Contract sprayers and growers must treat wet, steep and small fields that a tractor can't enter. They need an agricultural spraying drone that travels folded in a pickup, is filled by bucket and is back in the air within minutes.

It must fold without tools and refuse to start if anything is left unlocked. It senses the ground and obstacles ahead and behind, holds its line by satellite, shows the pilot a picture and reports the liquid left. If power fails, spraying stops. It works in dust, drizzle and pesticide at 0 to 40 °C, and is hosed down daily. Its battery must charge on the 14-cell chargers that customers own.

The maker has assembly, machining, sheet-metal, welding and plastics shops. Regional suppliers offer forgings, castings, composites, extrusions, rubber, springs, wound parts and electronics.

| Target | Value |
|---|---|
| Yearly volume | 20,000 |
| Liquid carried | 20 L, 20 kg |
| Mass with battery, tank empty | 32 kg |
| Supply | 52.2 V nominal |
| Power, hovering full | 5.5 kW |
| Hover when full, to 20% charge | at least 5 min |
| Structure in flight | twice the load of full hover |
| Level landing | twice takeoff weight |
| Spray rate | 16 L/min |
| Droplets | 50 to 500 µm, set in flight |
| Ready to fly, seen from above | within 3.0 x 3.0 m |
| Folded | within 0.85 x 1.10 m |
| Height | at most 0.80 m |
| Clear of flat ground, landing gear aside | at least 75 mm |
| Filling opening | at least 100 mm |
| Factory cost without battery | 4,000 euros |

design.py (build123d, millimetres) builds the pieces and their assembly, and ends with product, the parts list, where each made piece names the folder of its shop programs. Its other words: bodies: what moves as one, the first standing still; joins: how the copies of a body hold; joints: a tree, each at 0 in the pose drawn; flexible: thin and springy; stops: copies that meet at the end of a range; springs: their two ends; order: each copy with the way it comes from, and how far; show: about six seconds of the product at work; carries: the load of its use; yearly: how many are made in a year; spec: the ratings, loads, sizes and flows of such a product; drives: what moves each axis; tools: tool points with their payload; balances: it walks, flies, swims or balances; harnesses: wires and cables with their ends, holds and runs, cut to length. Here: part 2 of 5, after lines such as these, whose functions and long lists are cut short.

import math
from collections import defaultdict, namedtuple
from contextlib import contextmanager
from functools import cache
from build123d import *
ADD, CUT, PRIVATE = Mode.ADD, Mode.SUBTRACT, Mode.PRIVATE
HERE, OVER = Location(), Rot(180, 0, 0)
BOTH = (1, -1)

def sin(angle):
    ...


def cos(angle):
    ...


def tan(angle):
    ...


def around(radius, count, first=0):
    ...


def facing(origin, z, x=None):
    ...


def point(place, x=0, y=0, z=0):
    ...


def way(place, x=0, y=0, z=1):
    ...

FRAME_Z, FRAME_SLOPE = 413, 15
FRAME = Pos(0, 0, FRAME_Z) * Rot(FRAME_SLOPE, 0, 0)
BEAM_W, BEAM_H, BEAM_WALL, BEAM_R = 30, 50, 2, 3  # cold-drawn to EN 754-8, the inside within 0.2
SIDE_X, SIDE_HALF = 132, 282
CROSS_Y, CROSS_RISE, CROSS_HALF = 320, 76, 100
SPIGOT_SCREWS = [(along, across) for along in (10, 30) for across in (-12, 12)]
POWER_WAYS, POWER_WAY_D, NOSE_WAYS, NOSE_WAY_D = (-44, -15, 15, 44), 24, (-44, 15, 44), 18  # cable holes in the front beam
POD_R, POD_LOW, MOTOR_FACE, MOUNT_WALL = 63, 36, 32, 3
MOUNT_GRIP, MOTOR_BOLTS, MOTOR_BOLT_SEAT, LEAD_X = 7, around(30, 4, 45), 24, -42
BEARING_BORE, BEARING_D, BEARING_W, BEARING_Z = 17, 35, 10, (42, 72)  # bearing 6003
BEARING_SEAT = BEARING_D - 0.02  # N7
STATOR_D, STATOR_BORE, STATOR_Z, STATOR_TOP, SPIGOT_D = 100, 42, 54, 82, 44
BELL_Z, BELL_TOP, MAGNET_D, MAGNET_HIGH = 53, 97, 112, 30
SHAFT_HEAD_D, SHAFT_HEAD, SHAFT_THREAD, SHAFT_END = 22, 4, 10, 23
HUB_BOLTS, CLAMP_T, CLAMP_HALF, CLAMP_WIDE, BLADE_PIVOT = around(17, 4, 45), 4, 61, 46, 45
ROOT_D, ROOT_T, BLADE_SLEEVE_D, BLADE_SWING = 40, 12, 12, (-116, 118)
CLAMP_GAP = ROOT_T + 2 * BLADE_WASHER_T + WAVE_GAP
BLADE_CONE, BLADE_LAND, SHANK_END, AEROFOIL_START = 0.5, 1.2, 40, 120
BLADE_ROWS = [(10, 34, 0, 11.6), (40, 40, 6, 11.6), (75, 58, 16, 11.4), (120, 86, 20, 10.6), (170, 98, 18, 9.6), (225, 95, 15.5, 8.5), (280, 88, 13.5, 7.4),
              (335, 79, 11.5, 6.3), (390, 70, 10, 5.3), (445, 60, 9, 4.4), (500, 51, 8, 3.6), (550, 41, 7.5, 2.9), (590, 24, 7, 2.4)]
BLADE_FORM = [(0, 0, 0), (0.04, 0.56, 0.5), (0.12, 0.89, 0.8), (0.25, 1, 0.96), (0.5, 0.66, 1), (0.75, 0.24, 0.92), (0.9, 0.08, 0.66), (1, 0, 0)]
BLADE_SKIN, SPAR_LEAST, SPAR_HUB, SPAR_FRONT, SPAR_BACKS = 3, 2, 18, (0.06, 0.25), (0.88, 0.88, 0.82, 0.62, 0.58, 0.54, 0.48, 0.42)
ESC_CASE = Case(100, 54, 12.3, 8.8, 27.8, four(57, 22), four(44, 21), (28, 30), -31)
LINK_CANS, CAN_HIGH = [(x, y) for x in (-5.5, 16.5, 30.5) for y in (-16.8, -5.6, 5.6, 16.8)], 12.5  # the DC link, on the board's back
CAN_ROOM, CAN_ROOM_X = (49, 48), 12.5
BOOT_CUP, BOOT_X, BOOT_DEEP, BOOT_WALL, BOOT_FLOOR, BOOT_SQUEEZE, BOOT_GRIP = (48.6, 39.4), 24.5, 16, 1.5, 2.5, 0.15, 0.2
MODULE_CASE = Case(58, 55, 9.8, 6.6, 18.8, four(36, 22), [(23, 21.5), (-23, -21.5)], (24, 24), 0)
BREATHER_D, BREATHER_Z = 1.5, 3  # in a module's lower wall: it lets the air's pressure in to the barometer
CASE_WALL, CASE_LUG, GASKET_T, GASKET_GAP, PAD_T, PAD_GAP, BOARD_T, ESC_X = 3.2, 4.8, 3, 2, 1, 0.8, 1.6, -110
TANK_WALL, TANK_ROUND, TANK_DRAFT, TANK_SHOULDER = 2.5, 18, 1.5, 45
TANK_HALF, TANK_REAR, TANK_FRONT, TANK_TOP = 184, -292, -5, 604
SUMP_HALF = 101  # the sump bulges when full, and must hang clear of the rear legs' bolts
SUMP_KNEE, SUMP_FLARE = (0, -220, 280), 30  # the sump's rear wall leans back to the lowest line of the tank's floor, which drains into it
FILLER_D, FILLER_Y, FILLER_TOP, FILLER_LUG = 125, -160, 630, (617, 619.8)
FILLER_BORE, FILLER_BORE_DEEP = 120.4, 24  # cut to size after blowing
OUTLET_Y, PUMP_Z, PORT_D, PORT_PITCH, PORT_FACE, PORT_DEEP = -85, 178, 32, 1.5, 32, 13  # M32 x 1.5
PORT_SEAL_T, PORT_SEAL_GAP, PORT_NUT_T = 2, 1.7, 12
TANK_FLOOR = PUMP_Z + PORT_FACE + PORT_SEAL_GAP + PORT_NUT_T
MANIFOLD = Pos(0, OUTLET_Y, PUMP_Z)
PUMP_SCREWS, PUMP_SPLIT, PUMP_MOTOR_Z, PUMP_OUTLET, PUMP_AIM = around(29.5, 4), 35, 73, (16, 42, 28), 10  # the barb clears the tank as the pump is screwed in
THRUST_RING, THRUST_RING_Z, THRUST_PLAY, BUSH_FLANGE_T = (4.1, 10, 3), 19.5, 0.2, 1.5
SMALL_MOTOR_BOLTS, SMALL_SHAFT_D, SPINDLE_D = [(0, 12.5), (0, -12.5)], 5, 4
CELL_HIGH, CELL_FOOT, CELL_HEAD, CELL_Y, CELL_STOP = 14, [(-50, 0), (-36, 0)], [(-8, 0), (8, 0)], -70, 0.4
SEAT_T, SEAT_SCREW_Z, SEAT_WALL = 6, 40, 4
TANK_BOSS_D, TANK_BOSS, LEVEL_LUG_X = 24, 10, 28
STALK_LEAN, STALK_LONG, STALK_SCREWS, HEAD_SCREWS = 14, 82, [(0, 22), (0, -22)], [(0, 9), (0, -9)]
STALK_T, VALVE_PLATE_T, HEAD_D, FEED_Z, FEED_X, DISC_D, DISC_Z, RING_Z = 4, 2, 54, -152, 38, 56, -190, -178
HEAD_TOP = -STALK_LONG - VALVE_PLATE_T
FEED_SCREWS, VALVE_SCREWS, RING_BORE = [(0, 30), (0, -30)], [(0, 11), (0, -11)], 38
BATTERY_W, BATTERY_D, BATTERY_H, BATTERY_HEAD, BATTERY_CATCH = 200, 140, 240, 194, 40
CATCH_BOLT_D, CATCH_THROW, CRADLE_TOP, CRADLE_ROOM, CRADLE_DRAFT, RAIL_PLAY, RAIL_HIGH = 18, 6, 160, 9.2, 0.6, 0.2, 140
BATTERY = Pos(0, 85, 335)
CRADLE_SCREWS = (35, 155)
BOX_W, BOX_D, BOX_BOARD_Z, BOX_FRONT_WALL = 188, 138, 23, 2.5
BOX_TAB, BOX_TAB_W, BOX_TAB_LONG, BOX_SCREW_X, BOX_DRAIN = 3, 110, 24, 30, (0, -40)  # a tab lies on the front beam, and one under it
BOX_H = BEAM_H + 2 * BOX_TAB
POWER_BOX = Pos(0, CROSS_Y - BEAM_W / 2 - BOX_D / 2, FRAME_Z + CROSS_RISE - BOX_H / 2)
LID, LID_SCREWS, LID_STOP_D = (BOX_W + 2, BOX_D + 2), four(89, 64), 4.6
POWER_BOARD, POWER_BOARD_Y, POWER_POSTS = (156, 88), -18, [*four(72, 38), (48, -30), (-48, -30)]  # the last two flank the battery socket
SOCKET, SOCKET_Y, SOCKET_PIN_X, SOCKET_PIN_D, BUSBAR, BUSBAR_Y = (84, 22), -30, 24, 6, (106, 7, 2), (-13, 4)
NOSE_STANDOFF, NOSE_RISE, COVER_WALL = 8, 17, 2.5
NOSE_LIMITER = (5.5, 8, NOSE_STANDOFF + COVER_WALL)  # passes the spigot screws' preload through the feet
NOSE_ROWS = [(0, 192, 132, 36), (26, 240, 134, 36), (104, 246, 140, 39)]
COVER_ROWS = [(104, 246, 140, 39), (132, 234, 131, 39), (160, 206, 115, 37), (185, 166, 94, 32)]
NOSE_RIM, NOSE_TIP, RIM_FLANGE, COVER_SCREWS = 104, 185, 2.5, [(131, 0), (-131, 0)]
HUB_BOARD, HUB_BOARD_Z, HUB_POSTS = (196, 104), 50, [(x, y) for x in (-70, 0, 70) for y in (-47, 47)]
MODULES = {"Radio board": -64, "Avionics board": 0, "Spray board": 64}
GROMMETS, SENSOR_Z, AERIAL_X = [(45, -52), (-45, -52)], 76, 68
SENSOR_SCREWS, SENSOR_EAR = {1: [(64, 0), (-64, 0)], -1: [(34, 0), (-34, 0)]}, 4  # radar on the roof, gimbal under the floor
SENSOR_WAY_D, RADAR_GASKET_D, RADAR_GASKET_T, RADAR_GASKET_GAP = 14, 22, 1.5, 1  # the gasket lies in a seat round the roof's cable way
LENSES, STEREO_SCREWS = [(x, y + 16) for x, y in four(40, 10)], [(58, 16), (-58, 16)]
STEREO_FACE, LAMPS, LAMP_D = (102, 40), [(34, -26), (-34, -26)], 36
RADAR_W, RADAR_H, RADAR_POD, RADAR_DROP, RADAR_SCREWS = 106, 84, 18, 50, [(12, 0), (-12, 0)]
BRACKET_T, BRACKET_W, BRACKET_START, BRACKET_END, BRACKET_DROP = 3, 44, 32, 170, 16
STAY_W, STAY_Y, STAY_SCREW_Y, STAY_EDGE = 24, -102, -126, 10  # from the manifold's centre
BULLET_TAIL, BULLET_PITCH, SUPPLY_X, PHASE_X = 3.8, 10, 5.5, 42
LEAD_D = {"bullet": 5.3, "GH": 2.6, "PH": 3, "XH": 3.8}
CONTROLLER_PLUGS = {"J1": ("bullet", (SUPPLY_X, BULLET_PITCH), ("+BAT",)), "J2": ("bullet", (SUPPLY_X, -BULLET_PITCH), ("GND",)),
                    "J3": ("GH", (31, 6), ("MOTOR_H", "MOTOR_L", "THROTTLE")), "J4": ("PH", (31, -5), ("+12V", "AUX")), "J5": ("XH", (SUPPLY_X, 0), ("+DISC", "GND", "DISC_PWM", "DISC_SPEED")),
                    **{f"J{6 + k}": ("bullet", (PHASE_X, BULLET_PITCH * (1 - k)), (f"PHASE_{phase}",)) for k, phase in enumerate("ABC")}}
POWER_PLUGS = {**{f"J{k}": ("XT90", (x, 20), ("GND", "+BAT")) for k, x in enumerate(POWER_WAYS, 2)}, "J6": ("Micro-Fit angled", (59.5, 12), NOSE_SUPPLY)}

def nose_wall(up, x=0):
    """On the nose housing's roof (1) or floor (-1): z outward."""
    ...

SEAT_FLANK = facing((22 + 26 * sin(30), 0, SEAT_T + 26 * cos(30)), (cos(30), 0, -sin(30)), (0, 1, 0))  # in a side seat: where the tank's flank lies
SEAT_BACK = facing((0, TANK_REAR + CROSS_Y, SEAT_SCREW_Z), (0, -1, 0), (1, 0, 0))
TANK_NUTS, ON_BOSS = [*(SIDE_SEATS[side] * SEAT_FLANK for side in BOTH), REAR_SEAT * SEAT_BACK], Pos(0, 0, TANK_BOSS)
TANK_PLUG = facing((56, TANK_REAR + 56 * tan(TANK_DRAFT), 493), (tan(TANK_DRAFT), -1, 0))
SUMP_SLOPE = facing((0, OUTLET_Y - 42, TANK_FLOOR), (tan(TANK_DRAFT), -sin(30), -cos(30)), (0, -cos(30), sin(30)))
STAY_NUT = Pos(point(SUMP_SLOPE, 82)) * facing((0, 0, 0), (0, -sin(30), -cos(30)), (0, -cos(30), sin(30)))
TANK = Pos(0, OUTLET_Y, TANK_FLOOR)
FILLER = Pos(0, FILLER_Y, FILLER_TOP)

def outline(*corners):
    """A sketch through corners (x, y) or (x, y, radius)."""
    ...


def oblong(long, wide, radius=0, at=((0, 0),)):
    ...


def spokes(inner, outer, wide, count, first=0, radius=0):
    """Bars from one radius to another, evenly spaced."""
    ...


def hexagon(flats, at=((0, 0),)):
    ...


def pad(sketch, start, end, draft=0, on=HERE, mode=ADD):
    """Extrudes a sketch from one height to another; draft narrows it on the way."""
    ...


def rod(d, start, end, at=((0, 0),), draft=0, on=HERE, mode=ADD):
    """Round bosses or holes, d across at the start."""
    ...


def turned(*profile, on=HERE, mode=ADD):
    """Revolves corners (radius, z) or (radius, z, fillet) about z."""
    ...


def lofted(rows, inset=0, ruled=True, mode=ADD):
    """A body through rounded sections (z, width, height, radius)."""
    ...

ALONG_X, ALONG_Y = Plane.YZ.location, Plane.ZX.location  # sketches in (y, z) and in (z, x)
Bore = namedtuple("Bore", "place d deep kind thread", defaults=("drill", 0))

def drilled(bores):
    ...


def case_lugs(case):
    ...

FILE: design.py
@cache
def case_casting(name):
    case = CASES[name]
    floor = case.deep + 2.5
    fins = [(x, 0) for x in range(-42, 43, 7) if abs(x) < case.posts[0][0] - 6]
    with BuildPart() as part:
        pad(oblong(case.long + 2 * CASE_WALL, case.wide + 2 * CASE_WALL, 6), 0, floor, 1.5)
        pad(case_lugs(case), 0, CASE_LUG, 2)
        rod(7.2, 0, -GASKET_GAP, case.lugs, 3)
        pad(oblong(2.4, case.wide - 2, 0.9, fins), floor, case.fins, 2)
        rod(7.5, floor, case.board + 10.5, case.posts, 3)
        if case is ESC_CASE:
            ceiling = case.board + CAN_HIGH + 1
            pad(oblong(CAN_ROOM[0] + 5, CAN_ROOM[1] + 5, 4.5, [(CAN_ROOM_X, 0)]), floor, ceiling + 2.5, 2)
            pad(oblong(*CAN_ROOM, 2, [(CAN_ROOM_X, 0)]), case.deep, ceiling, 2, mode=CUT)
        pad(oblong(case.long, case.wide, 3), 0, case.deep, 2, mode=CUT)
        rod(6.5, case.board, case.deep, case.posts, -3)
        pad(oblong(case.pad[0] + 4, case.pad[1] + 4, 3.5, [(case.pad_x, 0)]), case.deep, case.board + 0.3, 5)
        pad(oblong(case.pad[0] + 0.3, case.pad[1] + 0.3, 2, [(case.pad_x, 0)]), case.board, case.board + PAD_GAP, 5, mode=CUT)
        if case is ESC_CASE:
            rod(3.3, CASE_LUG, -GASKET_GAP, case.lugs, -3, mode=CUT)
    return part.part


CASES = {"controller": ESC_CASE, "module": MODULE_CASE}


def case_bores(case):
    lugs = [Bore(Pos(x, y, -GASKET_GAP) * OVER, 3, 11, "tap") for x, y in case.lugs if case is MODULE_CASE]
    breather = [Bore(facing((-case.long / 2 - CASE_WALL, 0, BREATHER_Z), (-1, 0, 0)), BREATHER_D, 5)] * (case is MODULE_CASE)
    return [*lugs, *breather, *(Bore(Pos(x, y, case.board) * OVER, 3, 8.5, "tap", 6) for x, y in case.posts)]


def finned_case(name):
    with BuildPart() as part:
        add(case_casting(name))
        drilled(case_bores(CASES[name]))
    return part.part


def case_gasket(case):
    """Self-adhesive closed-cell foam; the case's feet set its squeeze."""
    with BuildPart() as part:
        pad(oblong(case.long + 2 * CASE_WALL, case.wide + 2 * CASE_WALL, 6), 0, GASKET_T)
        pad(oblong(case.long, case.wide, 3), 0, GASKET_T, mode=CUT)
    return part.part


def plate(long, wide, thick, radius=0, holes=(), d=3.2):
    with BuildPart() as part:
        pad(oblong(long, wide, radius), 0, thick)
        if holes:
            rod(d, 0, thick, holes, mode=CUT)
    return part.part


def case_board(case):
    return plate(case.long - 3, case.wide - 3, BOARD_T, 3, [(x, -y) for x, y in case.posts])


def make_controller_case():
    return finned_case("controller")


def make_controller_boot():
    """Shuts the whole mouth of the case, and grips each plug's lead in a hole of its own."""
    (long, wide), middle = BOOT_CUP, [(BOOT_X, 0)]
    with BuildPart() as part:
        pad(oblong(ESC_CASE.long + 2 * CASE_WALL, ESC_CASE.wide + 2 * CASE_WALL, 6), BOOT_SQUEEZE, -GASKET_GAP - BOOT_SQUEEZE)
        pad(oblong(long, wide, 3.5, middle), -GASKET_GAP, -BOOT_DEEP, 1)
        pad(oblong(long - 2 * BOOT_WALL, wide - 2 * BOOT_WALL, 2, middle), BOOT_SQUEEZE, BOOT_FLOOR - BOOT_DEEP, 1, mode=CUT)
        for kind, (x, y), _ in CONTROLLER_PLUGS.values():
            rod(LEAD_D[kind] - BOOT_GRIP, BOOT_FLOOR - BOOT_DEEP, -BOOT_DEEP, [(x, -y)], mode=CUT)
    return part.part


def make_controller_board():
    with BuildPart() as part:
        add(case_board(ESC_CASE))
        rod(BULLET_TAIL, 0, BOARD_T, [at for kind, at, _ in CONTROLLER_PLUGS.values() if kind == "bullet"], mode=CUT)
    return part.part


def make_controller_pad():
    return plate(*ESC_CASE.pad, PAD_T, 2)


# ---------------------------------------------------------------- motor and rotor

MOTOR_BASE_BORES = [Bore(Pos(x, y, MOTOR_FACE) * OVER, 6, 20, "tap") for x, y in MOTOR_BOLTS]
BELL_BORES = [Bore(Pos(x, y, BELL_TOP), 5, 17, "tap") for x, y in HUB_BOLTS]


@cache
def motor_base_casting():
    face, (low, high) = MOTOR_FACE - 0.5, BEARING_Z
    with BuildPart() as part:
        turned((17.2, 29), (22.3, 29), (22.5, face), (59.5, face), (58.9, BELL_Z - 1.5), (56.7, BELL_Z - 1.5), (56, 35.5, 1.5), (22.6, 35.5, 1.5), (21.4, STATOR_TOP),
               (17.2, STATOR_TOP), (16.8, high + 0.5), (16.2, high + 0.5), (15.6, low + BEARING_W - 0.5), (16.5, low + BEARING_W - 0.5))
        pad(spokes(21, 57.5, 3.6, 4, 45), 35, 44, 2)
        rod(12, 35, 45, MOTOR_BOLTS, 2)
        rod(4.6, face, 45, MOTOR_BOLTS, 2.7, mode=CUT)
        rod(22, 36, 31, around(-LEAD_X, 4), 4, mode=CUT)
        pad(spokes(54, 62, 15, 12, 0), BELL_Z, 45, 5, mode=CUT)  # cooling air comes in here
    return part.part


def make_motor_base():
    low, high = BEARING_Z
    with BuildPart() as part:
        add(motor_base_casting())
        turned((SPIGOT_D / 2, 28), (61, 28), (61, MOTOR_FACE), (SPIGOT_D / 2, MOTOR_FACE), mode=CUT)
        turned((STATOR_BORE / 2, STATOR_Z), (24, STATOR_Z), (24, STATOR_TOP), (STATOR_BORE / 2, STATOR_TOP), mode=CUT)
        rod(BEARING_SEAT, 28, low + BEARING_W, mode=CUT)
        rod(BEARING_SEAT, high, STATOR_TOP, mode=CUT)
        drilled(MOTOR_BASE_BORES)
    return part.part


@cache
def motor_bell_casting():
    foot, top = STATOR_TOP - 0.5, BELL_TOP + 0.5
    with BuildPart() as part:
        turned((55.6, BELL_Z), (60, BELL_Z), (59.3, 92, 4), (27, 92, 2), (23, top), (7.7, top), (8.2, foot), (11, foot), (11.6, 93, 1),
               (21, 93, 1), (25, 89, 2), (54.5, 89, 2))
        pad(spokes(10, 21.5, 9, 4, 45, 3), 94, 86, 2)
        rod(3.1, top, 85, HUB_BOLTS, -2, mode=CUT)
        for angle in range(0, 360, 60):
            pad(outline((31, -9, 3), (49, -17, 4), (54.5, 0, 30), (49, 17, 4), (31, 9, 3)), 88, 93, 5, Rot(0, 0, angle), CUT)
    return part.part


def make_motor_bell():
    with BuildPart() as part:
        add(motor_bell_casting())
        turned((50, BELL_Z), (MAGNET_D / 2 + 0.03, BELL_Z), (MAGNET_D / 2 + 0.03, BELL_Z + MAGNET_HIGH), (50, BELL_Z + MAGNET_HIGH), mode=CUT)
        rod(30, STATOR_TOP - 1, STATOR_TOP, mode=CUT)
        rod(60, BELL_TOP, BELL_TOP + 1, mode=CUT)
        rod(BEARING_BORE - 0.04, STATOR_TOP, BELL_TOP, mode=CUT)
        drilled(BELL_BORES)
    return part.part


SHAFT_SHOULDER = BEARING_Z[0] + 1


def make_motor_shaft():
    r, thread, head, top = BEARING_BORE / 2, SHAFT_THREAD / 2, SHAFT_HEAD_D / 2, BELL_TOP + SHAFT_HEAD
    with BuildPart() as part:
        turned((0, SHAFT_END), (thread - 1, SHAFT_END), (thread, SHAFT_END + 1), (thread, SHAFT_SHOULDER - 3), (thread - 1.1, SHAFT_SHOULDER - 3), (thread - 1.1, SHAFT_SHOULDER),
               (r - 0.5, SHAFT_SHOULDER), (r, SHAFT_SHOULDER + 1), (r, BELL_TOP), (head, BELL_TOP), (head, top), (0, top))
    return part.part


def ring(bore, d, long, edge=0):
    with BuildPart() as part:
        rod(d, 0, long)
        if edge:
            chamfer(part.edges().filter_by(GeomType.CIRCLE), edge)
        rod(bore, 0, long, mode=CUT)
    return part.part


BEARING_SPACER = (BEARING_BORE + 0.2, 21, BEARING_Z[1] - BEARING_Z[0] - BEARING_W)
BEARING_COLLAR = (SHAFT_THREAD + 0.2, 22, 5)  # carries the thrust into the lower bearing
HUB_HIGH = 2 * CLAMP_T + CLAMP_GAP
SLEEVE_FIT, SLEEVE_FLATS, SLEEVE_HEAD = BLADE_SLEEVE_D - 0.03, 16, 3.5
BLADE_SLEEVE_BORES = [Bore(Pos(0, 0, HUB_HIGH), 8, HUB_HIGH + SLEEVE_HEAD + 7, "tap")]
HUB_SPACER = (SHAFT_HEAD_D + 2, 44, CLAMP_GAP)
HUB_SPACER_BORES = [Bore(Pos(x, y, CLAMP_GAP), 5.5, CLAMP_GAP + 3) for x, y in HUB_BOLTS]
CLAMP_OUTLINE = [(0, CLAMP_WIDE / 2 + 0.5, 60), (CLAMP_HALF, 14.5, 14), (CLAMP_HALF, -14.5, 14), (0, -CLAMP_WIDE / 2 - 0.5, 60), (-CLAMP_HALF, -14.5, 14), (-CLAMP_HALF, 14.5, 14)]
BLADE_BOLTS = [(BLADE_PIVOT, 0), (-BLADE_PIVOT, 0)]
CLAMP_BORES = [*(Bore(Pos(x, y, CLAMP_T), BLADE_SLEEVE_D, 11, "ream") for x, y in BLADE_BOLTS), *(Bore(Pos(x, y, CLAMP_T), 5.3, 8) for x, y in HUB_BOLTS)]


def make_bearing_spacer():
    return ring(*BEARING_SPACER)


def make_bearing_collar():
    return ring(*BEARING_COLLAR)


def make_blade_sleeve():
    """Takes the blade's pull into both clamps. Its screw is tightened solid on it, and a wave washer sets the blade's friction."""
    with BuildPart() as part:
        rod(SLEEVE_FIT, 0, HUB_HIGH)
        chamfer(part.edges().sort_by(Axis.Z)[-1], 0.4)
        pad(hexagon(SLEEVE_FLATS), 0, -SLEEVE_HEAD)
        drilled(BLADE_SLEEVE_BORES)
    return part.part


def make_hub_spacer():
    with BuildPart() as part:
        add(ring(*HUB_SPACER))
        drilled(HUB_SPACER_BORES)
    return part.part


def make_blade_clamp(bores=CLAMP_BORES):
    with BuildPart() as part:
        pad(outline(*CLAMP_OUTLINE), 0, CLAMP_T)
        rod(SHAFT_HEAD_D + 0.1, 0, CLAMP_T, mode=CUT)
        drilled(bores)
    return part.part


def chord_point(row, share, lift=0):
    """On a blade section, share of the way from leading to trailing edge."""
    x, chord, pitch, _ = row
    y = chord * (0.5 - share) - 0.15 * (chord - BLADE_ROWS[0][1])
    return Vector(x, y, (x - BLADE_ROWS[0][0]) * tan(BLADE_CONE) + y * tan(pitch) + lift)


def blade_form(row):
    """The oval shank runs out into a slightly cambered aerofoil; both edges have a land. Gives share of the chord, thickness and camber."""
    x, _, _, thick = row
    foil = min(1, max(0, (x - SHANK_END) / (AEROFOIL_START - SHANK_END)))
    form = [(share, (foil * aerofoil + (1 - foil) * shank) * (thick - BLADE_LAND)) for share, aerofoil, shank in BLADE_FORM]
    return [(share, BLADE_LAND + full, 0.12 * foil * full) for share, full in form]


def blade_section(row):
    back, face = ([chord_point(row, share, camber + up * thick / 2) for share, thick, camber in blade_form(row)] for up in BOTH)
    shares = [share ** 0.8 for share, *_ in BLADE_FORM]
    return Face(Wire([Edge.make_spline(back, parameters=shares), Edge.make_line(back[-1], face[-1]), Edge.make_spline(face, parameters=shares), Edge.make_line(face[0], back[0])]))


def spar_section(row, back):
    def corner(share, up):
        a, b = next((a, b) for a, b in zip(form, form[1:]) if b[0] >= share)
        _, thick, camber = (u + (v - u) * (share - a[0]) / (b[0] - a[0]) for u, v in zip(a, b))
        return chord_point(row, share, 0.8 * camber + up * max(SPAR_LEAST, thick - 2 * BLADE_SKIN) / 2)

    form = blade_form(row)
    return Face(Wire.make_polygon([corner(share, up) for up in BOTH for share in (*SPAR_FRONT, back)[::up]]))


def blade_eye(d, thick):
    turned((0, -thick / 2), (d / 2 - 0.1, -thick / 2), (d / 2, 0), (d / 2 - 0.1, thick / 2), (0, thick / 2), on=Rot(0, 0, 180))


@cache
def whole_blade():
    with BuildPart() as part:
        loft([blade_section(row) for row in BLADE_ROWS])
        blade_eye(ROOT_D, ROOT_T)
    return part.part


@cache
def spar_room():
    """The hub and two pairs of pips hold the spar in the second mould."""
    with BuildPart() as part:
        loft([spar_section(row, back) for row, back in zip(BLADE_ROWS, SPAR_BACKS)], ruled=True)
        blade_eye(ROOT_D - 2 * BLADE_SKIN, ROOT_T - 2 * BLADE_SKIN)
        blade_eye(SPAR_HUB, ROOT_T + 2)
        for row in BLADE_ROWS[4:7:2]:
            turned((0, -7), (1.2, -7), (1.7, 0), (1.2, 7), (0, 7), on=Pos(chord_point(row, 0.37)) * Pos(-6, 0))
    return part.part


def make_ccw_spar():
    with BuildPart() as part:
        add(spar_room())
        add(whole_blade(), mode=Mode.INTERSECT)
        for up in BOTH:
            rod(BLADE_SLEEVE_D + 0.2, 0, up * ROOT_T / 2, draft=-0.6, mode=CUT)
    return part.part


def make_cw_spar():
    with BuildPart() as part:
        mirror(make_ccw_spar(), Plane.XZ)
    return part.part


@cache
def make_ccw_blade():
    """Moulded over its spar, so that it is solid and free of voids from eye to tip."""
    with BuildPart() as part:
        add(whole_blade())
        add(spar_room(), mode=CUT)
    return part.part


def make_cw_blade():
    with BuildPart() as part:
        mirror(make_ccw_blade(), Plane.XZ)
    return part.part


# ---------------------------------------------------------------- tank

def faceted(facets, inset):
    """A body bounded by planes (point, outward normal) and their mirror images, with all edges rounded."""
    with BuildPart() as part:
        Box(2000, 2000, 2000)
        for (x, y, z), (u, v, w) in facets:
            for side in BOTH if u else (1,):
                split(bisect_by=Plane((side * x, y, z), z_dir=(side * u, v, w)).offset(-TANK_ROUND), keep=Keep.BOTTOM)
        offset(amount=TANK_ROUND - inset)
    return part.part


@cache
def tank_body(inset=0, top=FILLER_TOP):
    lean = tan(TANK_DRAFT)
    upper = [((TANK_HALF, 0, 0), (1, 0, 0)), ((0, 0, TANK_TOP), (lean, 0, 1)), ((0, TANK_REAR, 0), (lean, -1, 0)), ((0, TANK_FRONT, 0), (lean, 1, 0)),
             ((TANK_HALF, 0, 535), (cos(28), 0, sin(28))), ((0, TANK_REAR, 541), (lean, -sin(20), cos(20))),
             ((TANK_HALF, -248, 0), (sin(28), -cos(28), 0)), ((TANK_HALF, -40, 0), (1, 1, 0)),
             (point(FRAME, SIDE_X - 14, 0, TANK_SHOULDER), way(FRAME, lean, 0, -1)), (TANK_NUTS[0].position, way(TANK_NUTS[0]))]
    sump = [((SUMP_HALF, 0, 0), (1, 0, 0)), ((0, 0, 500), (0, 0, 1)), ((0, TANK_REAR + TANK_ROUND, 0), (lean, -1, 0)), ((0, -34, 0), (lean, 1, 0)), ((0, 0, TANK_FLOOR), (tan(1), 0, -1)),
            ((52, 0, TANK_FLOOR), (sin(38), 0, -cos(38))), (SUMP_SLOPE.position, way(SUMP_SLOPE)), (SUMP_KNEE, (lean, -cos(SUMP_FLARE), -sin(SUMP_FLARE)))]
    low, high = FILLER_LUG
    with BuildPart() as part:
        body, well = (TANK.inverse() * faceted(facets, inset) for facets in (upper, sump))
        add([body, well])
        fillet(new_edges(body, well, combined=part.part), 5 + inset)
        neck = TANK.inverse() * Pos(0, FILLER_Y, 0)
        rod(FILLER_D - 2 * inset, 520, top, on=neck * Rot(0, 0, 45))
        fillet(part.edges(Select.NEW), 2 + inset)
        if not inset:  # bayonet lugs
            for turn in (0, 180):  # each with a ramp that draws the cap down
                pad(outline((-15, low, 1), (4, low, 8), (15, low + 2.5, 1), (15, high + 2.5, 1), (4, high, 8), (-15, high, 1)), 66.5, 59, -0.6, neck * Rot(0, 0, turn) * ALONG_X)
    return part.part


TANK_BORES = [Bore(OVER, PORT_D + 0.5, 5), Bore(TANK.inverse() * TANK_PLUG, 16, 9)]


def make_tank():
    with BuildPart() as part:
        add(tank_body())
        add(tank_body(TANK_WALL, FILLER_TOP + 1), mode=CUT)
        rod(FILLER_BORE, -FILLER_BORE_DEEP, 0, on=TANK.inverse() * FILLER * Rot(0, 0, 45), mode=CUT)
        drilled(TANK_BORES)
    return part.part


def boss_insert_room(mode):
    rod(6, TANK_BOSS - 8, TANK_BOSS, mode=mode)
    rod(5, 1, TANK_BOSS, mode=mode)


def make_tank_boss():
    """Moulded round its insert, and welded on the tank's outside by hot plate, so that no fixing pierces the wall."""
    with BuildPart() as part:
        rod(TANK_BOSS_D, 0, 3)
        rod(13, 3, TANK_BOSS, draft=1)
        pad(spokes(5, TANK_BOSS_D / 2 - 0.5, 2, 6), 3, TANK_BOSS, 1)
        boss_insert_room(CUT)
    return part.part


STRAINER_RIM, CAP_SEAL = 2, (FILLER_BORE - 0.6, 127, GASKET_T)  # one seal lies on the neck, under the strainer's rim, and one in the cap
CAP_CEILING = STRAINER_RIM + 2 * GASKET_GAP
CAP_LUG = FILLER_LUG[0] - FILLER_TOP


def cap_windows(mode):
    pad(spokes(63.4, 69.9, 21, 2), CAP_CEILING + 4, CAP_LUG, 0.6, mode=mode)


def make_tank_cap():
    top, skirt = CAP_CEILING + COVER_WALL, CAP_LUG - 3
    with BuildPart() as part:
        turned((4, CAP_CEILING), (69.2, CAP_CEILING), (69.6, skirt), (72.9, skirt), (72.5, top, 1), (4, top))
        pad(spokes(71, 75.5, 4, 18, 10, 1.2), skirt, top - 3, 1)
        pad(spokes(16, 60, 2.6, 6, 30, 1), top, top + 7, 1)
        turned((14, top), (16.6, top), (16.4, top + 7), (14.2, top + 7))
        add(Pos(0, 0, CAP_CEILING - 1.5) * ring(CAP_SEAL[0] - 3, CAP_SEAL[0], 1.5))  # the seal is stretched over this
        pad(spokes(63.8, 70.5, 20, 2), skirt, CAP_LUG)
        pad(oblong(6.4, 2.4, at=[(side * 65.2, side * 16.6) for side in BOTH]), CAP_CEILING, CAP_LUG + 0.5, 0.6)  # the bayonet's stops
        cap_windows(CUT)
    return part.part


def make_cap_seal():
    return ring(*CAP_SEAL)


def make_strainer():
    throat, edge = CAP_SEAL[0] / 2, CAP_SEAL[1] / 2 - 0.5
    slots = [(x, y) for x in range(-36, 37, 6) for y in (-30, -10, 10, 30) if math.hypot(abs(x) + 1, abs(y) + 8) < 47]
    with BuildPart() as part:
        turned((0, -60), (52, -60, 4), (throat - 0.15, -10), (throat, 0), (edge, 0), (edge, STRAINER_RIM), (throat - 1.8, STRAINER_RIM), (throat - 2, -10), (50.2, -58, 2), (0, -58))
        pad(oblong(2, 16, at=slots), -61, -57, mode=CUT)
    return part.part


def seat_screw_holes():
    rod(4.5, 0, SEAT_T, CELL_HEAD, on=Rot(0, 0, 90), mode=CUT)
    rod(8.5, SEAT_T - 2.8, SEAT_T + 1, CELL_HEAD, on=Rot(0, 0, 90), mode=CUT)


SIDE_SEAT_BORES = [Bore(SEAT_FLANK * ON_BOSS * Pos(0, 0, SEAT_WALL), 5.5, 8)]
REAR_SEAT_BORES = [Bore(SEAT_BACK * ON_BOSS * Pos(0, 0, SEAT_WALL), 5.5, 8)]


def make_side_seat(bores=SIDE_SEAT_BORES):
    """The tank's shoulder lies on the base, the boss of its flank on the slanted wall."""
    inner, outer = (point(SEAT_FLANK * ON_BOSS, 0, 11, z) for z in (0, SEAT_WALL))
    heel, crook = outer.X - outer.Z * tan(30), inner.X - (inner.Z - SEAT_T) * tan(30)
    with BuildPart() as part:
        pad(outline((-14, 0), (heel, 0, 6), (outer.X, outer.Z), (inner.X, inner.Z), (crook, SEAT_T, 2), (-13.9, SEAT_T)), -20, 20, on=Plane.XZ.location)
        rod(9, 0, 2.5, [(10, y) for y in (-13, 0, 13)], 3, mode=CUT)
        seat_screw_holes()
        drilled(bores)
    return part.part


def make_rear_seat(bores=REAR_SEAT_BORES):
    wall = (SEAT_BACK * ON_BOSS).position.Y
    with BuildPart() as part:
        pad(outline((-16, -11, 4), (16, -11, 4), (34, wall + 0.1, 1.5), (-34, wall + 0.1, 1.5)), 0, 4, 1)
        pad(outline((-30, 2), (30, 2), (27, 36, 10), (12, 50, 8), (-12, 50, 8), (-27, 36, 10)), -wall, 5 - wall, on=Plane.XZ.location)
        pad(outline((wall - 6, 4), (wall - 4.35, 4), (wall - 3.85, 55), (wall - 6, 55)), -40, 40, on=ALONG_X, mode=CUT)
        for x in (-15, 15):
            with BuildPart():
                pad(oblong(3.4, 24, at=[(x, wall - 14)]), 3, 44, 0.6)
                split(bisect_by=Plane((0, -7, 4), z_dir=(0, -cos(28), sin(28))), keep=Keep.BOTTOM)
        rod(4.5, 0, 4, CELL_HEAD, mode=CUT)
        drilled(bores)
    return part.part


# ---------------------------------------------------------------- manifold and pumps

PORTS = [facing(Vector(out) * PORT_FACE, out, (0, 1, 0)) for out in ((0, 0, 1), (0, 0, -1), (1, 0, 0), (-1, 0, 0))]
BRACKET_FACE = facing((0, -BRACKET_START, 0), (0, -1, 0), (1, 0, 0))
PORT_CORE = PORT_D - PORT_PITCH


def port_core(port, mode):
    rod(PORT_CORE - 0.4 - abs(way(port).X) * 0.6, 0, -PORT_FACE, draft=0.6, on=port, mode=mode)


@cache
def manifold_moulding():
    with BuildPart() as part:
        rod(39, -PORT_FACE, PORT_FACE)
        rod(38, -PORT_FACE, PORT_FACE, on=ALONG_X)
        rod(8.5, 0, -16, RADAR_SCREWS, -1, BRACKET_FACE)
        rod(3.45, 0, -12, RADAR_SCREWS, 0.6, BRACKET_FACE, CUT)
        for port in PORTS:
            port_core(port, CUT)
    return part.part


def make_manifold():
    with BuildPart() as part:
        add(manifold_moulding())
        for port in PORTS:
            rod(PORT_CORE, 0, -PORT_DEEP - 3, on=port, mode=CUT)
            rod(PORT_D, 0, -PORT_DEEP, on=port, mode=CUT)
    return part.part


def make_port_nut(bore=PORT_D, draft=0):
    with BuildPart() as part:
        rod(39.5, 0, PORT_NUT_T, draft=1)
        rod(50, 0, 3)
        pad(spokes(18, 24.8, 3, 18, radius=1), 2, PORT_NUT_T, 1)
        rod(bore, 0, PORT_NUT_T, draft=draft, mode=CUT)
    return part.part


BOWL_DEEP, THREAD_LONG, RELIEF_D, RELIEF_W = 44, 10, 29.7, 4  # relief to DIN 76
PORT_SEAL = (RELIEF_D - 0.5, 42, PORT_SEAL_T)
LAND_Z = (PORT_SEAL_GAP - RELIEF_W) / 2
CONNECTOR_SEAT = 2 * PORT_SEAL_GAP + PORT_NUT_T + TANK_WALL + 0.2
CONNECTOR_LEDGE = 5.4 - THREAD_LONG  # the filter screen enters so far


def make_port_seal():
    return ring(*PORT_SEAL)


def port_thread(shoulder, land=False):
    """The turned neck of a piece that screws into the manifold. Under a nut the seal grips a plain land, so that nothing creeps along the thread."""
    r, low = PORT_D / 2, RELIEF_D / 2
    grooves = [corner for z in [LAND_Z] * land + [shoulder - RELIEF_W] for corner in ((r, z), (low, z), (low, z + RELIEF_W), (r, z + RELIEF_W))]
    turned((r - 1, -THREAD_LONG), (r, 1 - THREAD_LONG), *grooves[:-1], (r + 3, shoulder), (r + 3, -THREAD_LONG), mode=CUT)


@cache
def tank_connector_moulding():
    seat, ledge = CONNECTOR_SEAT, CONNECTOR_LEDGE
    with BuildPart() as part:
        turned((11.5, ledge), (12.1, ledge), (12.2, -THREAD_LONG), (16.2, -THREAD_LONG), (16.55, seat), (22, seat), (22, seat + 3), (12.45, seat + 3))
        pad(spokes(9, 13, 2.4, 4, 45), ledge, seat, 1)  # a key grips these from below, draws it into the outlet and holds it
        pad(spokes(13.5, 21, 3, 4, 45, 1), seat + 2, seat + 12, 1)  # vanes against the vortex
    return part.part


def make_tank_connector():
    with BuildPart() as part:
        add(tank_connector_moulding())
        port_thread(CONNECTOR_SEAT, land=True)
    return part.part


@cache
def filter_bowl_moulding():
    seat = PORT_SEAL_GAP
    with BuildPart() as part:
        turned((12.7, -THREAD_LONG), (16.3, -THREAD_LONG), (16.5, seat), (23, seat), (23, seat + 3), (15.5, seat + 3), (14.8, BOWL_DEEP, 2), (0, BOWL_DEEP),
               (0, BOWL_DEEP - 3), (12.1, BOWL_DEEP - 3))
        pad(spokes(13.6, 22.6, 3, 8, radius=1), seat + 2, BOWL_DEEP - 4, 0.7)
    return part.part


def make_filter_bowl():
    with BuildPart() as part:
        add(filter_bowl_moulding())
        port_thread(PORT_SEAL_GAP)
    return part.part


OUTLET = facing(PUMP_OUTLET, (0, 1, 0), (1, 0, 0))
CASING_FRONT = 18


def outlet_bore(mode):
    rod(6.6, 0, -PUMP_OUTLET[1] + 6, draft=0.55, on=OUTLET, mode=mode)


@cache
def pump_casing_moulding():
    middle = PUMP_OUTLET[2]
    with BuildPart() as part:
        turned((0, -THREAD_LONG), (16.2, -THREAD_LONG), (16.55, CASING_FRONT), (27.3, CASING_FRONT, 2), (27.5, middle), (27.35, PUMP_SPLIT), (0, PUMP_SPLIT))
        for end in (22, PUMP_SPLIT):
            pad(spokes(25, 33.5, 7.4, 4, radius=3.2), middle, end, 1)
        turned((0, 0), (4.3, 0), (5.3, -5), (4.6, -5), (4.6, -16), (5.6, -17), (5.6, 8 - PUMP_OUTLET[1]), (0, 8 - PUMP_OUTLET[1]), on=OUTLET)  # barb for a clamped 8 mm hose
        turned((0, -THREAD_LONG), (12.6, -THREAD_LONG), (12.2, 21), (22.8, 21), (23, PUMP_SPLIT - 1.55), (25.5, PUMP_SPLIT - 1.55), (25.5, PUMP_SPLIT), (0, PUMP_SPLIT), mode=CUT)
        # a spider in the inlet carries the spindle and the thrust ring
        pad(spokes(3, 13.5, 2.2, 3, 30), 20, 12, 1)
        turned((0, 12), (4, 12), (4.2, 15.5), (6.5, 18), (6.6, 20.5), (0, 20.5))
        pad(flatted(THRUST_RING[1] + 0.1), 20.5, THRUST_RING_Z, mode=CUT)
        rod(SPINDLE_D, 20.5, 15.5, mode=CUT)
        outlet_bore(CUT)
        rod(2.8, PUMP_SPLIT, 22, PUMP_SCREWS, mode=CUT)
    return part.part


def make_pump_casing():
    with BuildPart() as part:
        add(pump_casing_moulding())
        port_thread(CASING_FRONT, land=True)
    return part.part


def pump_flange(start):
    rod(55, start, start + 3)
    pad(spokes(25, 33.5, 7.4, 4, radius=3.2), start, start + 3)
    rod(3.8, start, start + 3, PUMP_SCREWS, mode=CUT)


def make_pump_can():
    """The closed shell between the two magnet rings: the pump has no shaft seal."""
    with BuildPart() as part:
        pump_flange(PUMP_SPLIT)
        rod(27.6, PUMP_SPLIT, 59, draft=0.6)
        turned((21, PUMP_SPLIT), (22.8, PUMP_SPLIT), (22.8, PUMP_SPLIT - 2.4), (21, PUMP_SPLIT - 2.4))
        rod(24.2, PUMP_SPLIT, 57, draft=0.6, mode=CUT)
        rod(8, 53, 57, draft=-2)
        rod(SPINDLE_D, 53, 56, mode=CUT)
    return part.part


INNER_MAGNET, INNER_MAGNET_Z, OUTER_MAGNET, CUP_Z = (10, 22, 14), 38, (29, 38, 14), 39
IMPELLER_BORE, IMPELLER_SEAT, IMPELLER_END = 6, INNER_MAGNET[0] + 0.08, 52.5
IMPELLER_NOSE = THRUST_RING_Z + THRUST_RING[2] + THRUST_PLAY + BUSH_FLANGE_T
BALANCE_HOLES = around(7.6, 3, 35)

@cache
def impeller_moulding():
    with BuildPart() as part:
        turned((0, IMPELLER_NOSE), (5, IMPELLER_NOSE), (5.2, 30), (20.5, 30), (20.5, 32), (5.7, 32), (5.3, IMPELLER_END), (0, IMPELLER_END))
        for angle in range(0, 360, 60):
            pad(outline((8, 1.6), (14, 0, 10), (19.3, -5.4), (18, -6.6), (13, -1.7, 8), (7.6, -0.2)), 30, 22, 1, Rot(0, 0, angle))
        pad(oblong(4, 14, at=[(INNER_MAGNET[0] / 2 + 1.5, 0)]), INNER_MAGNET_Z, IMPELLER_END, -0.55, mode=CUT)  # the magnet drives by this flat
        for end in (IMPELLER_NOSE, IMPELLER_END):
            rod(IMPELLER_BORE - 0.5, end, 36, draft=0.6, mode=CUT)
        rod(2.5, 30, 32, BALANCE_HOLES, mode=CUT)  # they ease the thrust and flush the can
    return part.part


def make_impeller():
    with BuildPart() as part:
        add(impeller_moulding())
        add(Pos(0, 0, INNER_MAGNET_Z) * ring(IMPELLER_SEAT, 14, 16), mode=CUT)
        rod(IMPELLER_BORE, IMPELLER_NOSE, IMPELLER_END, mode=CUT)
    return part.part


CUP_D, CUP_FLOOR, CUP_BACK, CUP_HUB_D, CUP_SCREW_Z, CUP_END = 41, 60, 62.5, 12, 66, 69
CUP_BORES = [Bore(facing((CUP_HUB_D / 2, 0, CUP_SCREW_Z), (1, 0, 0)), 3, 7, "tap")]
PUMP_HOUSING_BORES = [Bore(facing((side * 25.3, 0, CUP_SCREW_Z), (side, 0, 0)), 5, 6) for side in BOTH]  # for the key, and to drain


def make_magnet_cup():
    with BuildPart() as part:
        rod(CUP_D, CUP_Z, CUP_BACK)
        rod(CUP_HUB_D, CUP_BACK, CUP_END)
        rod(OUTER_MAGNET[1] + 0.06, CUP_Z, CUP_FLOOR, mode=CUT)
        rod(SMALL_SHAFT_D, CUP_FLOOR, CUP_END, mode=CUT)
        drilled(CUP_BORES)
    return part.part


def make_pump_housing(bores=PUMP_HOUSING_BORES):
    start = PUMP_SPLIT + 3
    with BuildPart() as part:
        pump_flange(start)
        turned((0, start), (25.8, start), (25.2, PUMP_MOTOR_Z, 1), (0, PUMP_MOTOR_Z))
        turned((0, start), (23.2, start), (22.6, PUMP_MOTOR_Z - 3, 1), (0, PUMP_MOTOR_Z - 3), mode=CUT)
        rod(14.2, PUMP_MOTOR_Z - 3, PUMP_MOTOR_Z, mode=CUT)
        rod(3.4, PUMP_MOTOR_Z - 3, PUMP_MOTOR_Z, SMALL_MOTOR_BOLTS, mode=CUT)
        drilled(bores)
    return part.part


BRACKET_UP, BRACKET_DOWN = 10, RADAR_DROP + 12


def make_radar_bracket():
    """From the manifold's centre."""
    t, near, far, level = BRACKET_T, -BRACKET_START, -BRACKET_END, -BRACKET_DROP
    section = outline((near, BRACKET_UP), (near, level - t, 2 * t + 1), (far + t, level - t, t + 1), (far + t, -BRACKET_DOWN), (far, -BRACKET_DOWN),
                      (far, level, 2 * t + 1), (near - t, level, t + 1), (near - t, BRACKET_UP))
    with BuildPart() as part:
        pad(section, -BRACKET_W / 2, BRACKET_W / 2, on=ALONG_X)
        rod(4.5, 0, t, RADAR_SCREWS, on=BRACKET_FACE, mode=CUT)
        rod(4.5, 0, -t, RADAR_SCREWS, on=REAR_RADAR, mode=CUT)
        rod(4.5, level, level - t, [(0, STAY_SCREW_Y)], mode=CUT)
    return part.part


STAY_HEAD = MANIFOLD.inverse() * STAY_NUT * ON_BOSS
STAY_REACH = (STAY_Y - STAY_HEAD.position.Y) / cos(30)


def make_radar_stay():
    """Hangs the bracket's far end from the tank's stiff rear edge, so that the outlet isn't bent."""
    t, level, end = BRACKET_T, -BRACKET_DROP, STAY_SCREW_Y - STAY_EDGE
    knee, tip, under, crook = (tuple(point(STAY_HEAD, x, 0, z))[1:] for x, z in ((-STAY_REACH, 0), (STAY_EDGE, 0), (STAY_EDGE, t), (t * tan(30) - STAY_REACH, t)))
    section = outline((end, level), (STAY_Y, level, 2 * t + 1), (*knee, 2 * t + 1), tip, under, (*crook, t + 1), (STAY_Y - t, level + t, t + 1), (end, level + t))
    with BuildPart() as part:
        pad(section, -STAY_W / 2, STAY_W / 2, on=ALONG_X)
        rod(6, 0, t, on=STAY_HEAD, mode=CUT)
        rod(4.5, level, level + t, [(0, STAY_SCREW_Y)], mode=CUT)
    return part.part


REAR_RADAR = facing((0, -BRACKET_END, -RADAR_DROP), (0, -1, 0), (1, 0, 0))


# ---------------------------------------------------------------- atomizer

STALK_FLANGE = Rot(0, -STALK_LEAN, 0)
STALK_BORES = [Bore(STALK_FLANGE * Pos(x, y), 4.5, 7) for x, y in STALK_SCREWS]


def make_stalk(bores=STALK_BORES):
    floor = -STALK_LONG
    with BuildPart() as part:
        pad(oblong(38, 56, 16), 8, -12, 1)
        split(bisect_by=Plane(STALK_FLANGE).offset(-STALK_T))
        rod(31, 8, floor, draft=1)
        split(bisect_by=Plane(STALK_FLANGE), keep=Keep.BOTTOM)
        rod(26, 8, floor + 3, draft=1, mode=CUT)
        pad(spokes(6, 13, 6, 2, 90, 2), floor + 2, floor + 11, 1)
        rod(2.3, floor, floor + 11, HEAD_SCREWS, mode=CUT)
        rod(6, floor, floor + 3, mode=CUT)
        drilled(bores)
    return part.part


VALVE_PLATE = [(-15, -16, 12), (FEED_X + 10, -16, 5), (FEED_X + 10, 16, 5), (-15, 16, 12)]
VALVE_PLATE_HOLES = [(8.5, [(0, 0)]), (10, [(FEED_X, 0)]), (3.3, [*HEAD_SCREWS, *((FEED_X + x, y) for x, y in VALVE_SCREWS)])]


def make_valve_plate():
    with BuildPart() as part:
        pad(outline(*VALVE_PLATE), 0, VALVE_PLATE_T)
        for d, spots in VALVE_PLATE_HOLES:
            rod(d, 0, VALVE_PLATE_T, spots, mode=CUT)
    return part.part


def head_profile(inset):
    r = HEAD_D / 2 - inset
    return (0, FEED_Z), (r, FEED_Z), (r - 1, HEAD_TOP - 15 - inset / 3, 6), (17 - inset / 2, HEAD_TOP - inset, 2), (0, HEAD_TOP - inset)


def make_atomizer_housing():
    with BuildPart() as part:
        turned(*head_profile(0))
        pad(spokes(25, 33.5, 7, 2, 90, 3), FEED_Z, FEED_Z + 11, 1)
        turned(*head_profile(COVER_WALL), mode=CUT)
        rod(2.3, FEED_Z, FEED_Z + 11, FEED_SCREWS, mode=CUT)
        rod(8.2, HEAD_TOP, -STALK_LONG - 0.2)  # lines the valve plate's hole
        rod(6, -STALK_LONG, HEAD_TOP - 3, mode=CUT)
        rod(3.2, HEAD_TOP, HEAD_TOP - 3, HEAD_SCREWS, mode=CUT)
    return part.part


FEED_BORE = facing((FEED_X + 11, 0, FEED_Z - 5.5), (1, 0, 0), (0, 1, 0))
SPOUT_X, BARB_D, BARB_LONG, FEED_TUBE_D = 13, 9, 14, 14


def feed_bore(mode):
    rod(6.4, -7, SPOUT_X - 2 - FEED_BORE.position.X, draft=0.55, on=FEED_BORE, mode=mode)
    rod(7, 0, -7, on=FEED_BORE, mode=mode)


def make_feed_cap():
    """Carries the motor, and leads the liquid from the spigot to a spout over the disc. A rubber plug shuts the cross bore."""
    with BuildPart() as part:
        rod(HEAD_D, FEED_Z, FEED_Z - 3)
        pad(spokes(25, 33.5, 7, 2, 90, 3), FEED_Z, FEED_Z - 3)
        pad(outline((SPOUT_X - 5.5, -5.5, 5), (FEED_BORE.position.X + 1, -5.5), (FEED_BORE.position.X + 1, 5.5), (SPOUT_X - 5.5, 5.5, 5)), FEED_Z, FEED_Z - 11, 1)
        split(bisect_by=Plane(FEED_BORE), keep=Keep.BOTTOM)
        rod(9, FEED_Z - 11, FEED_Z - 19, [(SPOUT_X, 0)], 1)
        rod(BARB_D + 0.3, FEED_Z, FEED_Z + BARB_LONG, [(FEED_X, 0)], 0.6)
        rod(6, FEED_Z - 19, FEED_Z - 5, [(SPOUT_X, 0)], 0.6, mode=CUT)
        rod(6, FEED_Z + BARB_LONG, FEED_Z - 6, [(FEED_X, 0)], 0.6, mode=CUT)
        feed_bore(CUT)
        rod(10.2, FEED_Z, FEED_Z - 3, mode=CUT)
        rod(3.3, FEED_Z, FEED_Z - 3, [*FEED_SCREWS, *SMALL_MOTOR_BOLTS], mode=CUT)
    return part.part


FEED_TUBE = (BARB_D - 1, FEED_TUBE_D, HEAD_TOP - FEED_Z - 1.5)  # stretched over both spigots, and shut in between them


def make_feed_tube():
    return ring(*FEED_TUBE)


def flatted(d):
    """A round with a flat, 0.5 deep."""
    with BuildSketch() as sketch:
        Circle(d / 2)
        with Locations((d - 0.5, 0)):
            Rectangle(d, d, mode=CUT)
    return sketch.sketch


def make_spray_disc():
    with BuildPart() as part:
        rod(DISC_D, DISC_Z + 2.5, DISC_Z)
        rod(10, DISC_Z + 2, DISC_Z + 12, draft=1)
        pad(spokes(16, 24, 2, 6), DISC_Z + 2, RING_Z, 1)
        pad(spokes(16.4, RING_BORE / 2 - 0.1, 1.4, 6), RING_Z, RING_Z + 1.6, 1)  # these centre the ring for welding
        pad(spokes(25.2, 27.6, 1.8, 36), DISC_Z + 2, DISC_Z + 6, 2)
        pad(flatted(SMALL_SHAFT_D + 0.1), DISC_Z + 3, DISC_Z + 12, -0.6, mode=CUT)
        rod(3.3, DISC_Z, DISC_Z + 3, mode=CUT)
    return part.part


def make_disc_ring():
    with BuildPart() as part:
        add(ring(RING_BORE, DISC_D, 2))
        pad(spokes(25.2, 27.6, 1.8, 36), 1.5, 5.5, 2)
    return part.part


# ---------------------------------------------------------------- battery cradle and power box

CRADLE_FLANGE = BATTERY.inverse() * FRAME * Pos(0, 0, BEAM_H / 2)
CRADLE_SCREW_PLACES = [CRADLE_FLANGE * Pos(side * SIDE_X, y, 3) for side in BOTH for y in CRADLE_SCREWS]
CRADLE_BORES = [*(Bore(place, 4.6, 6) for place in CRADLE_SCREW_PLACES),
                *(Bore(facing((side * (BATTERY_W / 2 + 4), 0, BATTERY_CATCH), (side, 0, 0)), CATCH_BOLT_D + 0.5, 11) for side in BOTH)]


def cradle_well(inset=0, mode=ADD):
    pad(oblong(BATTERY_W + CRADLE_ROOM - 2 * inset, BATTERY_D + CRADLE_ROOM - 2 * inset, 16 - inset), CRADLE_TOP, inset - COVER_WALL, CRADLE_DRAFT, mode=mode)


def make_battery_cradle(bores=CRADLE_BORES):
    with BuildPart() as part:
        pad(oblong(2 * SIDE_X + BEAM_W, BATTERY_D + 18, 8), 160, 90, 0.6)
        split(bisect_by=Plane(CRADLE_FLANGE))
        cradle_well()
        with BuildPart():
            pad(oblong(2 * SIDE_X - BEAM_W, 3.4, at=[(0, y) for y in (-50, 0, 50)]), 160, 66, 0.55)
            pad(outline((160, 116), (160, -116), (95, -115), (66, -101), (66, 101), (95, 115)), -60, 60, on=ALONG_Y, mode=Mode.INTERSECT)
        split(bisect_by=Plane(CRADLE_FLANGE).offset(3), keep=Keep.BOTTOM)
        cradle_well(COVER_WALL, CUT)
        pad(oblong(70, 100, 12, [(44, 0), (-44, 0)]), 1, -4, 2, mode=CUT)
        drilled(bores)
    return part.part


BOX_FRONT = facing((0, BOX_D / 2, FRAME_Z + CROSS_RISE - POWER_BOX.position.Z), (0, -1, 0), (1, 0, 0))


def box_body(inset=0, mode=ADD):
    pad(oblong(BOX_W - 2 * inset, BOX_D - 2 * inset + 0.7, 6 - inset, [(0, 0.35 - 0.4 * bool(inset))]), BOX_H, inset, 0.6, mode=mode)


def box_ways(mode):
    rod(POWER_WAY_D, -1, 5, [(x, 0) for x in POWER_WAYS], on=BOX_FRONT, mode=mode)


BOX_BORES = [Bore(Pos(side * BOX_SCREW_X, (BOX_D + BEAM_W) / 2, z) * turn, 4.6, BOX_TAB + 3) for side in BOTH for z, turn in ((BOX_H, HERE), (0, OVER))]


def make_power_box(bores=BOX_BORES):
    posts = [(x, y + POWER_BOARD_Y) for x, y in POWER_POSTS]
    with BuildPart() as part:
        box_body()
        split(bisect_by=Plane(BOX_FRONT))
        for face, inner in ((0, BOX_TAB - 0.05), (BOX_H, BOX_H - BOX_TAB + 0.05)):
            pad(outline(*((side * BOX_TAB_W / 2, BOX_D / 2 - 1) for side in BOTH), *((-side * BOX_TAB_W / 2, BOX_D / 2 + BOX_TAB_LONG, 6) for side in BOTH)), face, inner)
        with BuildPart(mode=CUT):
            box_body(COVER_WALL)
            pad(oblong(17, 17, 3, [(x + math.copysign(5, x), y + math.copysign(5, y)) for x, y in LID_SCREWS]), BOX_H, 0, -0.6, mode=CUT)
        box_ways(CUT)
        rod(6.2, BOX_BOARD_Z, 2, posts, -1)
        rod(2.3, BOX_BOARD_Z, BOX_BOARD_Z - 10, posts, mode=CUT)
        rod(3.6, 0, BOX_BOARD_Z - 12, posts, 1, mode=CUT)
        rod(LID_STOP_D, BOX_H, BOX_H + GASKET_GAP, LID_SCREWS)  # these set the gasket's squeeze
        rod(2.3, BOX_H + GASKET_GAP, BOX_H - 10, LID_SCREWS, mode=CUT)
        rod(5, 0, BOX_H - 12, LID_SCREWS, 0.6, mode=CUT)
        rod(8, 0, COVER_WALL, [BOX_DRAIN], mode=CUT)
        drilled(bores)
    return part.part


LID_SOCKET = [(0, POWER_BOARD_Y + SOCKET_Y)]


def make_power_lid():
    long, wide = SOCKET
    with BuildPart() as part:
        add(plate(*LID, COVER_WALL, 7, LID_SCREWS))
        pad(oblong(long + 6, wide + 6, 5, LID_SOCKET), 0, 9, 1)
        pad(oblong(1.6, 76, at=[(x, 14) for x in (-60, -30, 0, 30, 60)]), 2, 5.5, 2)
        pad(oblong(168, 1.7, at=[(0, side * (BOX_D / 2 - 1.2)) for side in BOTH]), 2, 9, 0.6)  # keep the long edges down on the gasket
        pad(oblong(long + 0.8, wide + 0.8, 3, LID_SOCKET), 0, 9, 1, mode=CUT)
    return part.part


def make_lid_gasket():
    """Lines the whole lid, and is stretched round the battery socket."""
    with BuildPart() as part:
        add(plate(*LID, GASKET_T, 4, LID_SCREWS, LID_STOP_D))
        pad(oblong(SOCKET[0] - 1.6, SOCKET[1] - 1.6, 2.2, LID_SOCKET), 0, GASKET_T, mode=CUT)
    return part.part


def make_power_board():
    with BuildPart() as part:
        add(plate(*POWER_BOARD, BOARD_T, 3, POWER_POSTS))
        rod(SOCKET_PIN_D, 0, BOARD_T, [(side * SOCKET_PIN_X, SOCKET_Y) for side in BOTH], mode=CUT)
        rod(3, 0, BOARD_T, [(2.16, 4.32), (6.86, 4.32)], on=Pos(*POWER_PLUGS["J6"][1]), mode=CUT)  # Micro-Fit pegs
    return part.part


def make_busbar():
    return plate(*BUSBAR, 2)


# ---------------------------------------------------------------- nose and tail

NOSE_FEET = [(side * (CROSS_HALF - along), across - NOSE_RISE) for side in BOTH for along, across in SPIGOT_SCREWS[2:]]
ROOF_RIBS = (-25.5, -8.5, 8.5, 25.5)
NOSE_PIPES, PIPE_END = [(-x, -NOSE_RISE) for x in NOSE_WAYS], 1.2 - NOSE_STANDOFF  # they seal on the lips of the beam's grommets
NOSE_BORES = [*(Bore(nose_wall(up) * Pos(x, y), 4.5, 6) for up in BOTH for x, y in SENSOR_SCREWS[up]), *(Bore(nose_wall(up), SENSOR_WAY_D, 9) for up in BOTH),
              *(Bore(nose_wall(-1, side * AERIAL_X), 8.4, 7) for side in BOTH)]


def nose_room(inset, mode=ADD):
    (_, w, h, r), *rest = NOSE_ROWS
    (z, w1, h1, r1) = rest[0]
    lofted([(inset, w + inset, h, r), (z + 0.4 * inset, w1, h1, r1), rest[1]], inset, mode=mode)


def rim(outer, inner):
    _, w, h, r = NOSE_ROWS[-1]
    return oblong(w - 2 * outer, h - 2 * outer, r - outer) - oblong(w - 2 * inner, h - 2 * inner, r - inner)


def make_nose_housing(bores=NOSE_BORES):
    with BuildPart() as part:
        lofted(NOSE_ROWS)
        pad(rim(-RIM_FLANGE, COVER_WALL), NOSE_RIM, NOSE_RIM - COVER_WALL)
        pad(spokes(118, 136.5, 11, 2, radius=3.5), NOSE_RIM, NOSE_RIM - 4, 1)
        rod(10, NOSE_RIM, NOSE_RIM - 8, COVER_SCREWS, 1)
        rod(10, NOSE_RIM, NOSE_RIM + GASKET_GAP, COVER_SCREWS)  # these set the gasket's squeeze
        rod(12.4, -NOSE_STANDOFF, 1, NOSE_FEET, -1)
        rod(22, PIPE_END, 1, NOSE_PIPES, -1)
        nose_room(COVER_WALL, CUT)
        pad(rim(1.4, COVER_WALL), NOSE_RIM, NOSE_RIM + GASKET_GAP + 0.9)
        with BuildPart():  # ribs from the feet to roof and floor, and under the radar
            pad(oblong(1.6, 140, at=[(NOSE_FEET[0][0] * side + x, 0) for side in BOTH for x in (-8, 8)]), 2, 21, 0.55)
            pad(oblong(2.8, 20, at=[(x, 63.5) for x in ROOF_RIBS]), 2, NOSE_RIM - 3, 0.55)
            nose_room(1, Mode.INTERSECT)
        rod(6.8, HUB_BOARD_Z, 2, HUB_POSTS, -1.5)
        rod(2.3, HUB_BOARD_Z, HUB_BOARD_Z - 10, HUB_POSTS, mode=CUT)
        rod(5.2, 0, HUB_BOARD_Z - 12, HUB_POSTS, 1, mode=CUT)
        rod(NOSE_LIMITER[1] + 0.05, -NOSE_STANDOFF, 3, NOSE_FEET, -0.6, mode=CUT)
        rod(17, PIPE_END, 3, NOSE_PIPES, -1, mode=CUT)
        rod(16, 0, 3, GROMMETS, mode=CUT)
        rod(RADAR_GASKET_D + 2, -RADAR_GASKET_GAP, 1, draft=-5, on=nose_wall(1), mode=CUT)
        rod(5, NOSE_RIM + GASKET_GAP, NOSE_RIM - 8, COVER_SCREWS, mode=CUT)
        drilled(bores)
    return part.part


def cover_room(inset, mode=ADD):
    rows = [(z, w - 2 * inset * k, h - 2 * inset * (1 + k) / 2, r - inset) for (z, w, h, r), k in zip(COVER_ROWS, (1, 1.05, 1.2, 1.4))]
    with BuildPart() as room:
        lofted(rows, ruled=False)
        split(bisect_by=Plane.XY.offset(NOSE_TIP - inset), keep=Keep.BOTTOM)
    add(room.part, mode=mode)


COVER_POST_Z = NOSE_TIP - 10
STEREO_FACE_Z = NOSE_TIP - COVER_WALL - GASKET_GAP - COVER_POST_Z


def make_front_cover():
    with BuildPart() as part:
        lofted(COVER_ROWS, ruled=False)
        pad(rim(-RIM_FLANGE, COVER_WALL), NOSE_RIM, NOSE_RIM + COVER_WALL)
        pad(spokes(118, 136.5, 11, 2, radius=3.5), NOSE_RIM, NOSE_RIM + 4, 1)
        cover_room(COVER_WALL, CUT)
        pad(rim(1.2, 5), NOSE_RIM, NOSE_RIM + 1.1, mode=CUT)
        rod(6, COVER_POST_Z, NOSE_TIP - 2, STEREO_SCREWS, -1)
        rod(2.3, COVER_POST_Z, NOSE_TIP - 2, STEREO_SCREWS, mode=CUT)
        rod(14.4, NOSE_TIP - 3, NOSE_TIP, LENSES, mode=CUT)
        rod(8.4, NOSE_TIP - 3, NOSE_TIP, LAMPS, mode=CUT)
        rod(4.5, NOSE_RIM, NOSE_RIM + 4, COVER_SCREWS, mode=CUT)
    return part.part


def make_cover_gasket():
    with BuildPart() as part:
        pad(rim(-RIM_FLANGE, 1.2), 0, GASKET_T)
    return part.part


def make_lens_gasket():
    with BuildPart() as part:
        pad(oblong(STEREO_FACE[0], STEREO_FACE[1] + 2, 6, [(0, 16)]), 0, GASKET_T)
        rod(13.5, 0, GASKET_T, LENSES, mode=CUT)
    return part.part


def make_radar_gasket():
    return ring(SENSOR_WAY_D, RADAR_GASKET_D, RADAR_GASKET_T)


def make_distribution_board():
    return plate(*HUB_BOARD, BOARD_T, 4, [*HUB_POSTS, *MODULE_SCREWS])


MODULE_SCREWS = [(centre + y, x) for centre in MODULES.values() for x, y in MODULE_CASE.lugs]


def make_module_case():
    return finned_case("module")


def make_module_gasket():
    return case_gasket(MODULE_CASE)


def make_module_pad():
    return plate(*MODULE_CASE.pad, PAD_T, 2)


def make_avionics_board():
    return case_board(MODULE_CASE)


def make_spray_board():
    return case_board(MODULE_CASE)


def make_radio_board():
    return case_board(MODULE_CASE)
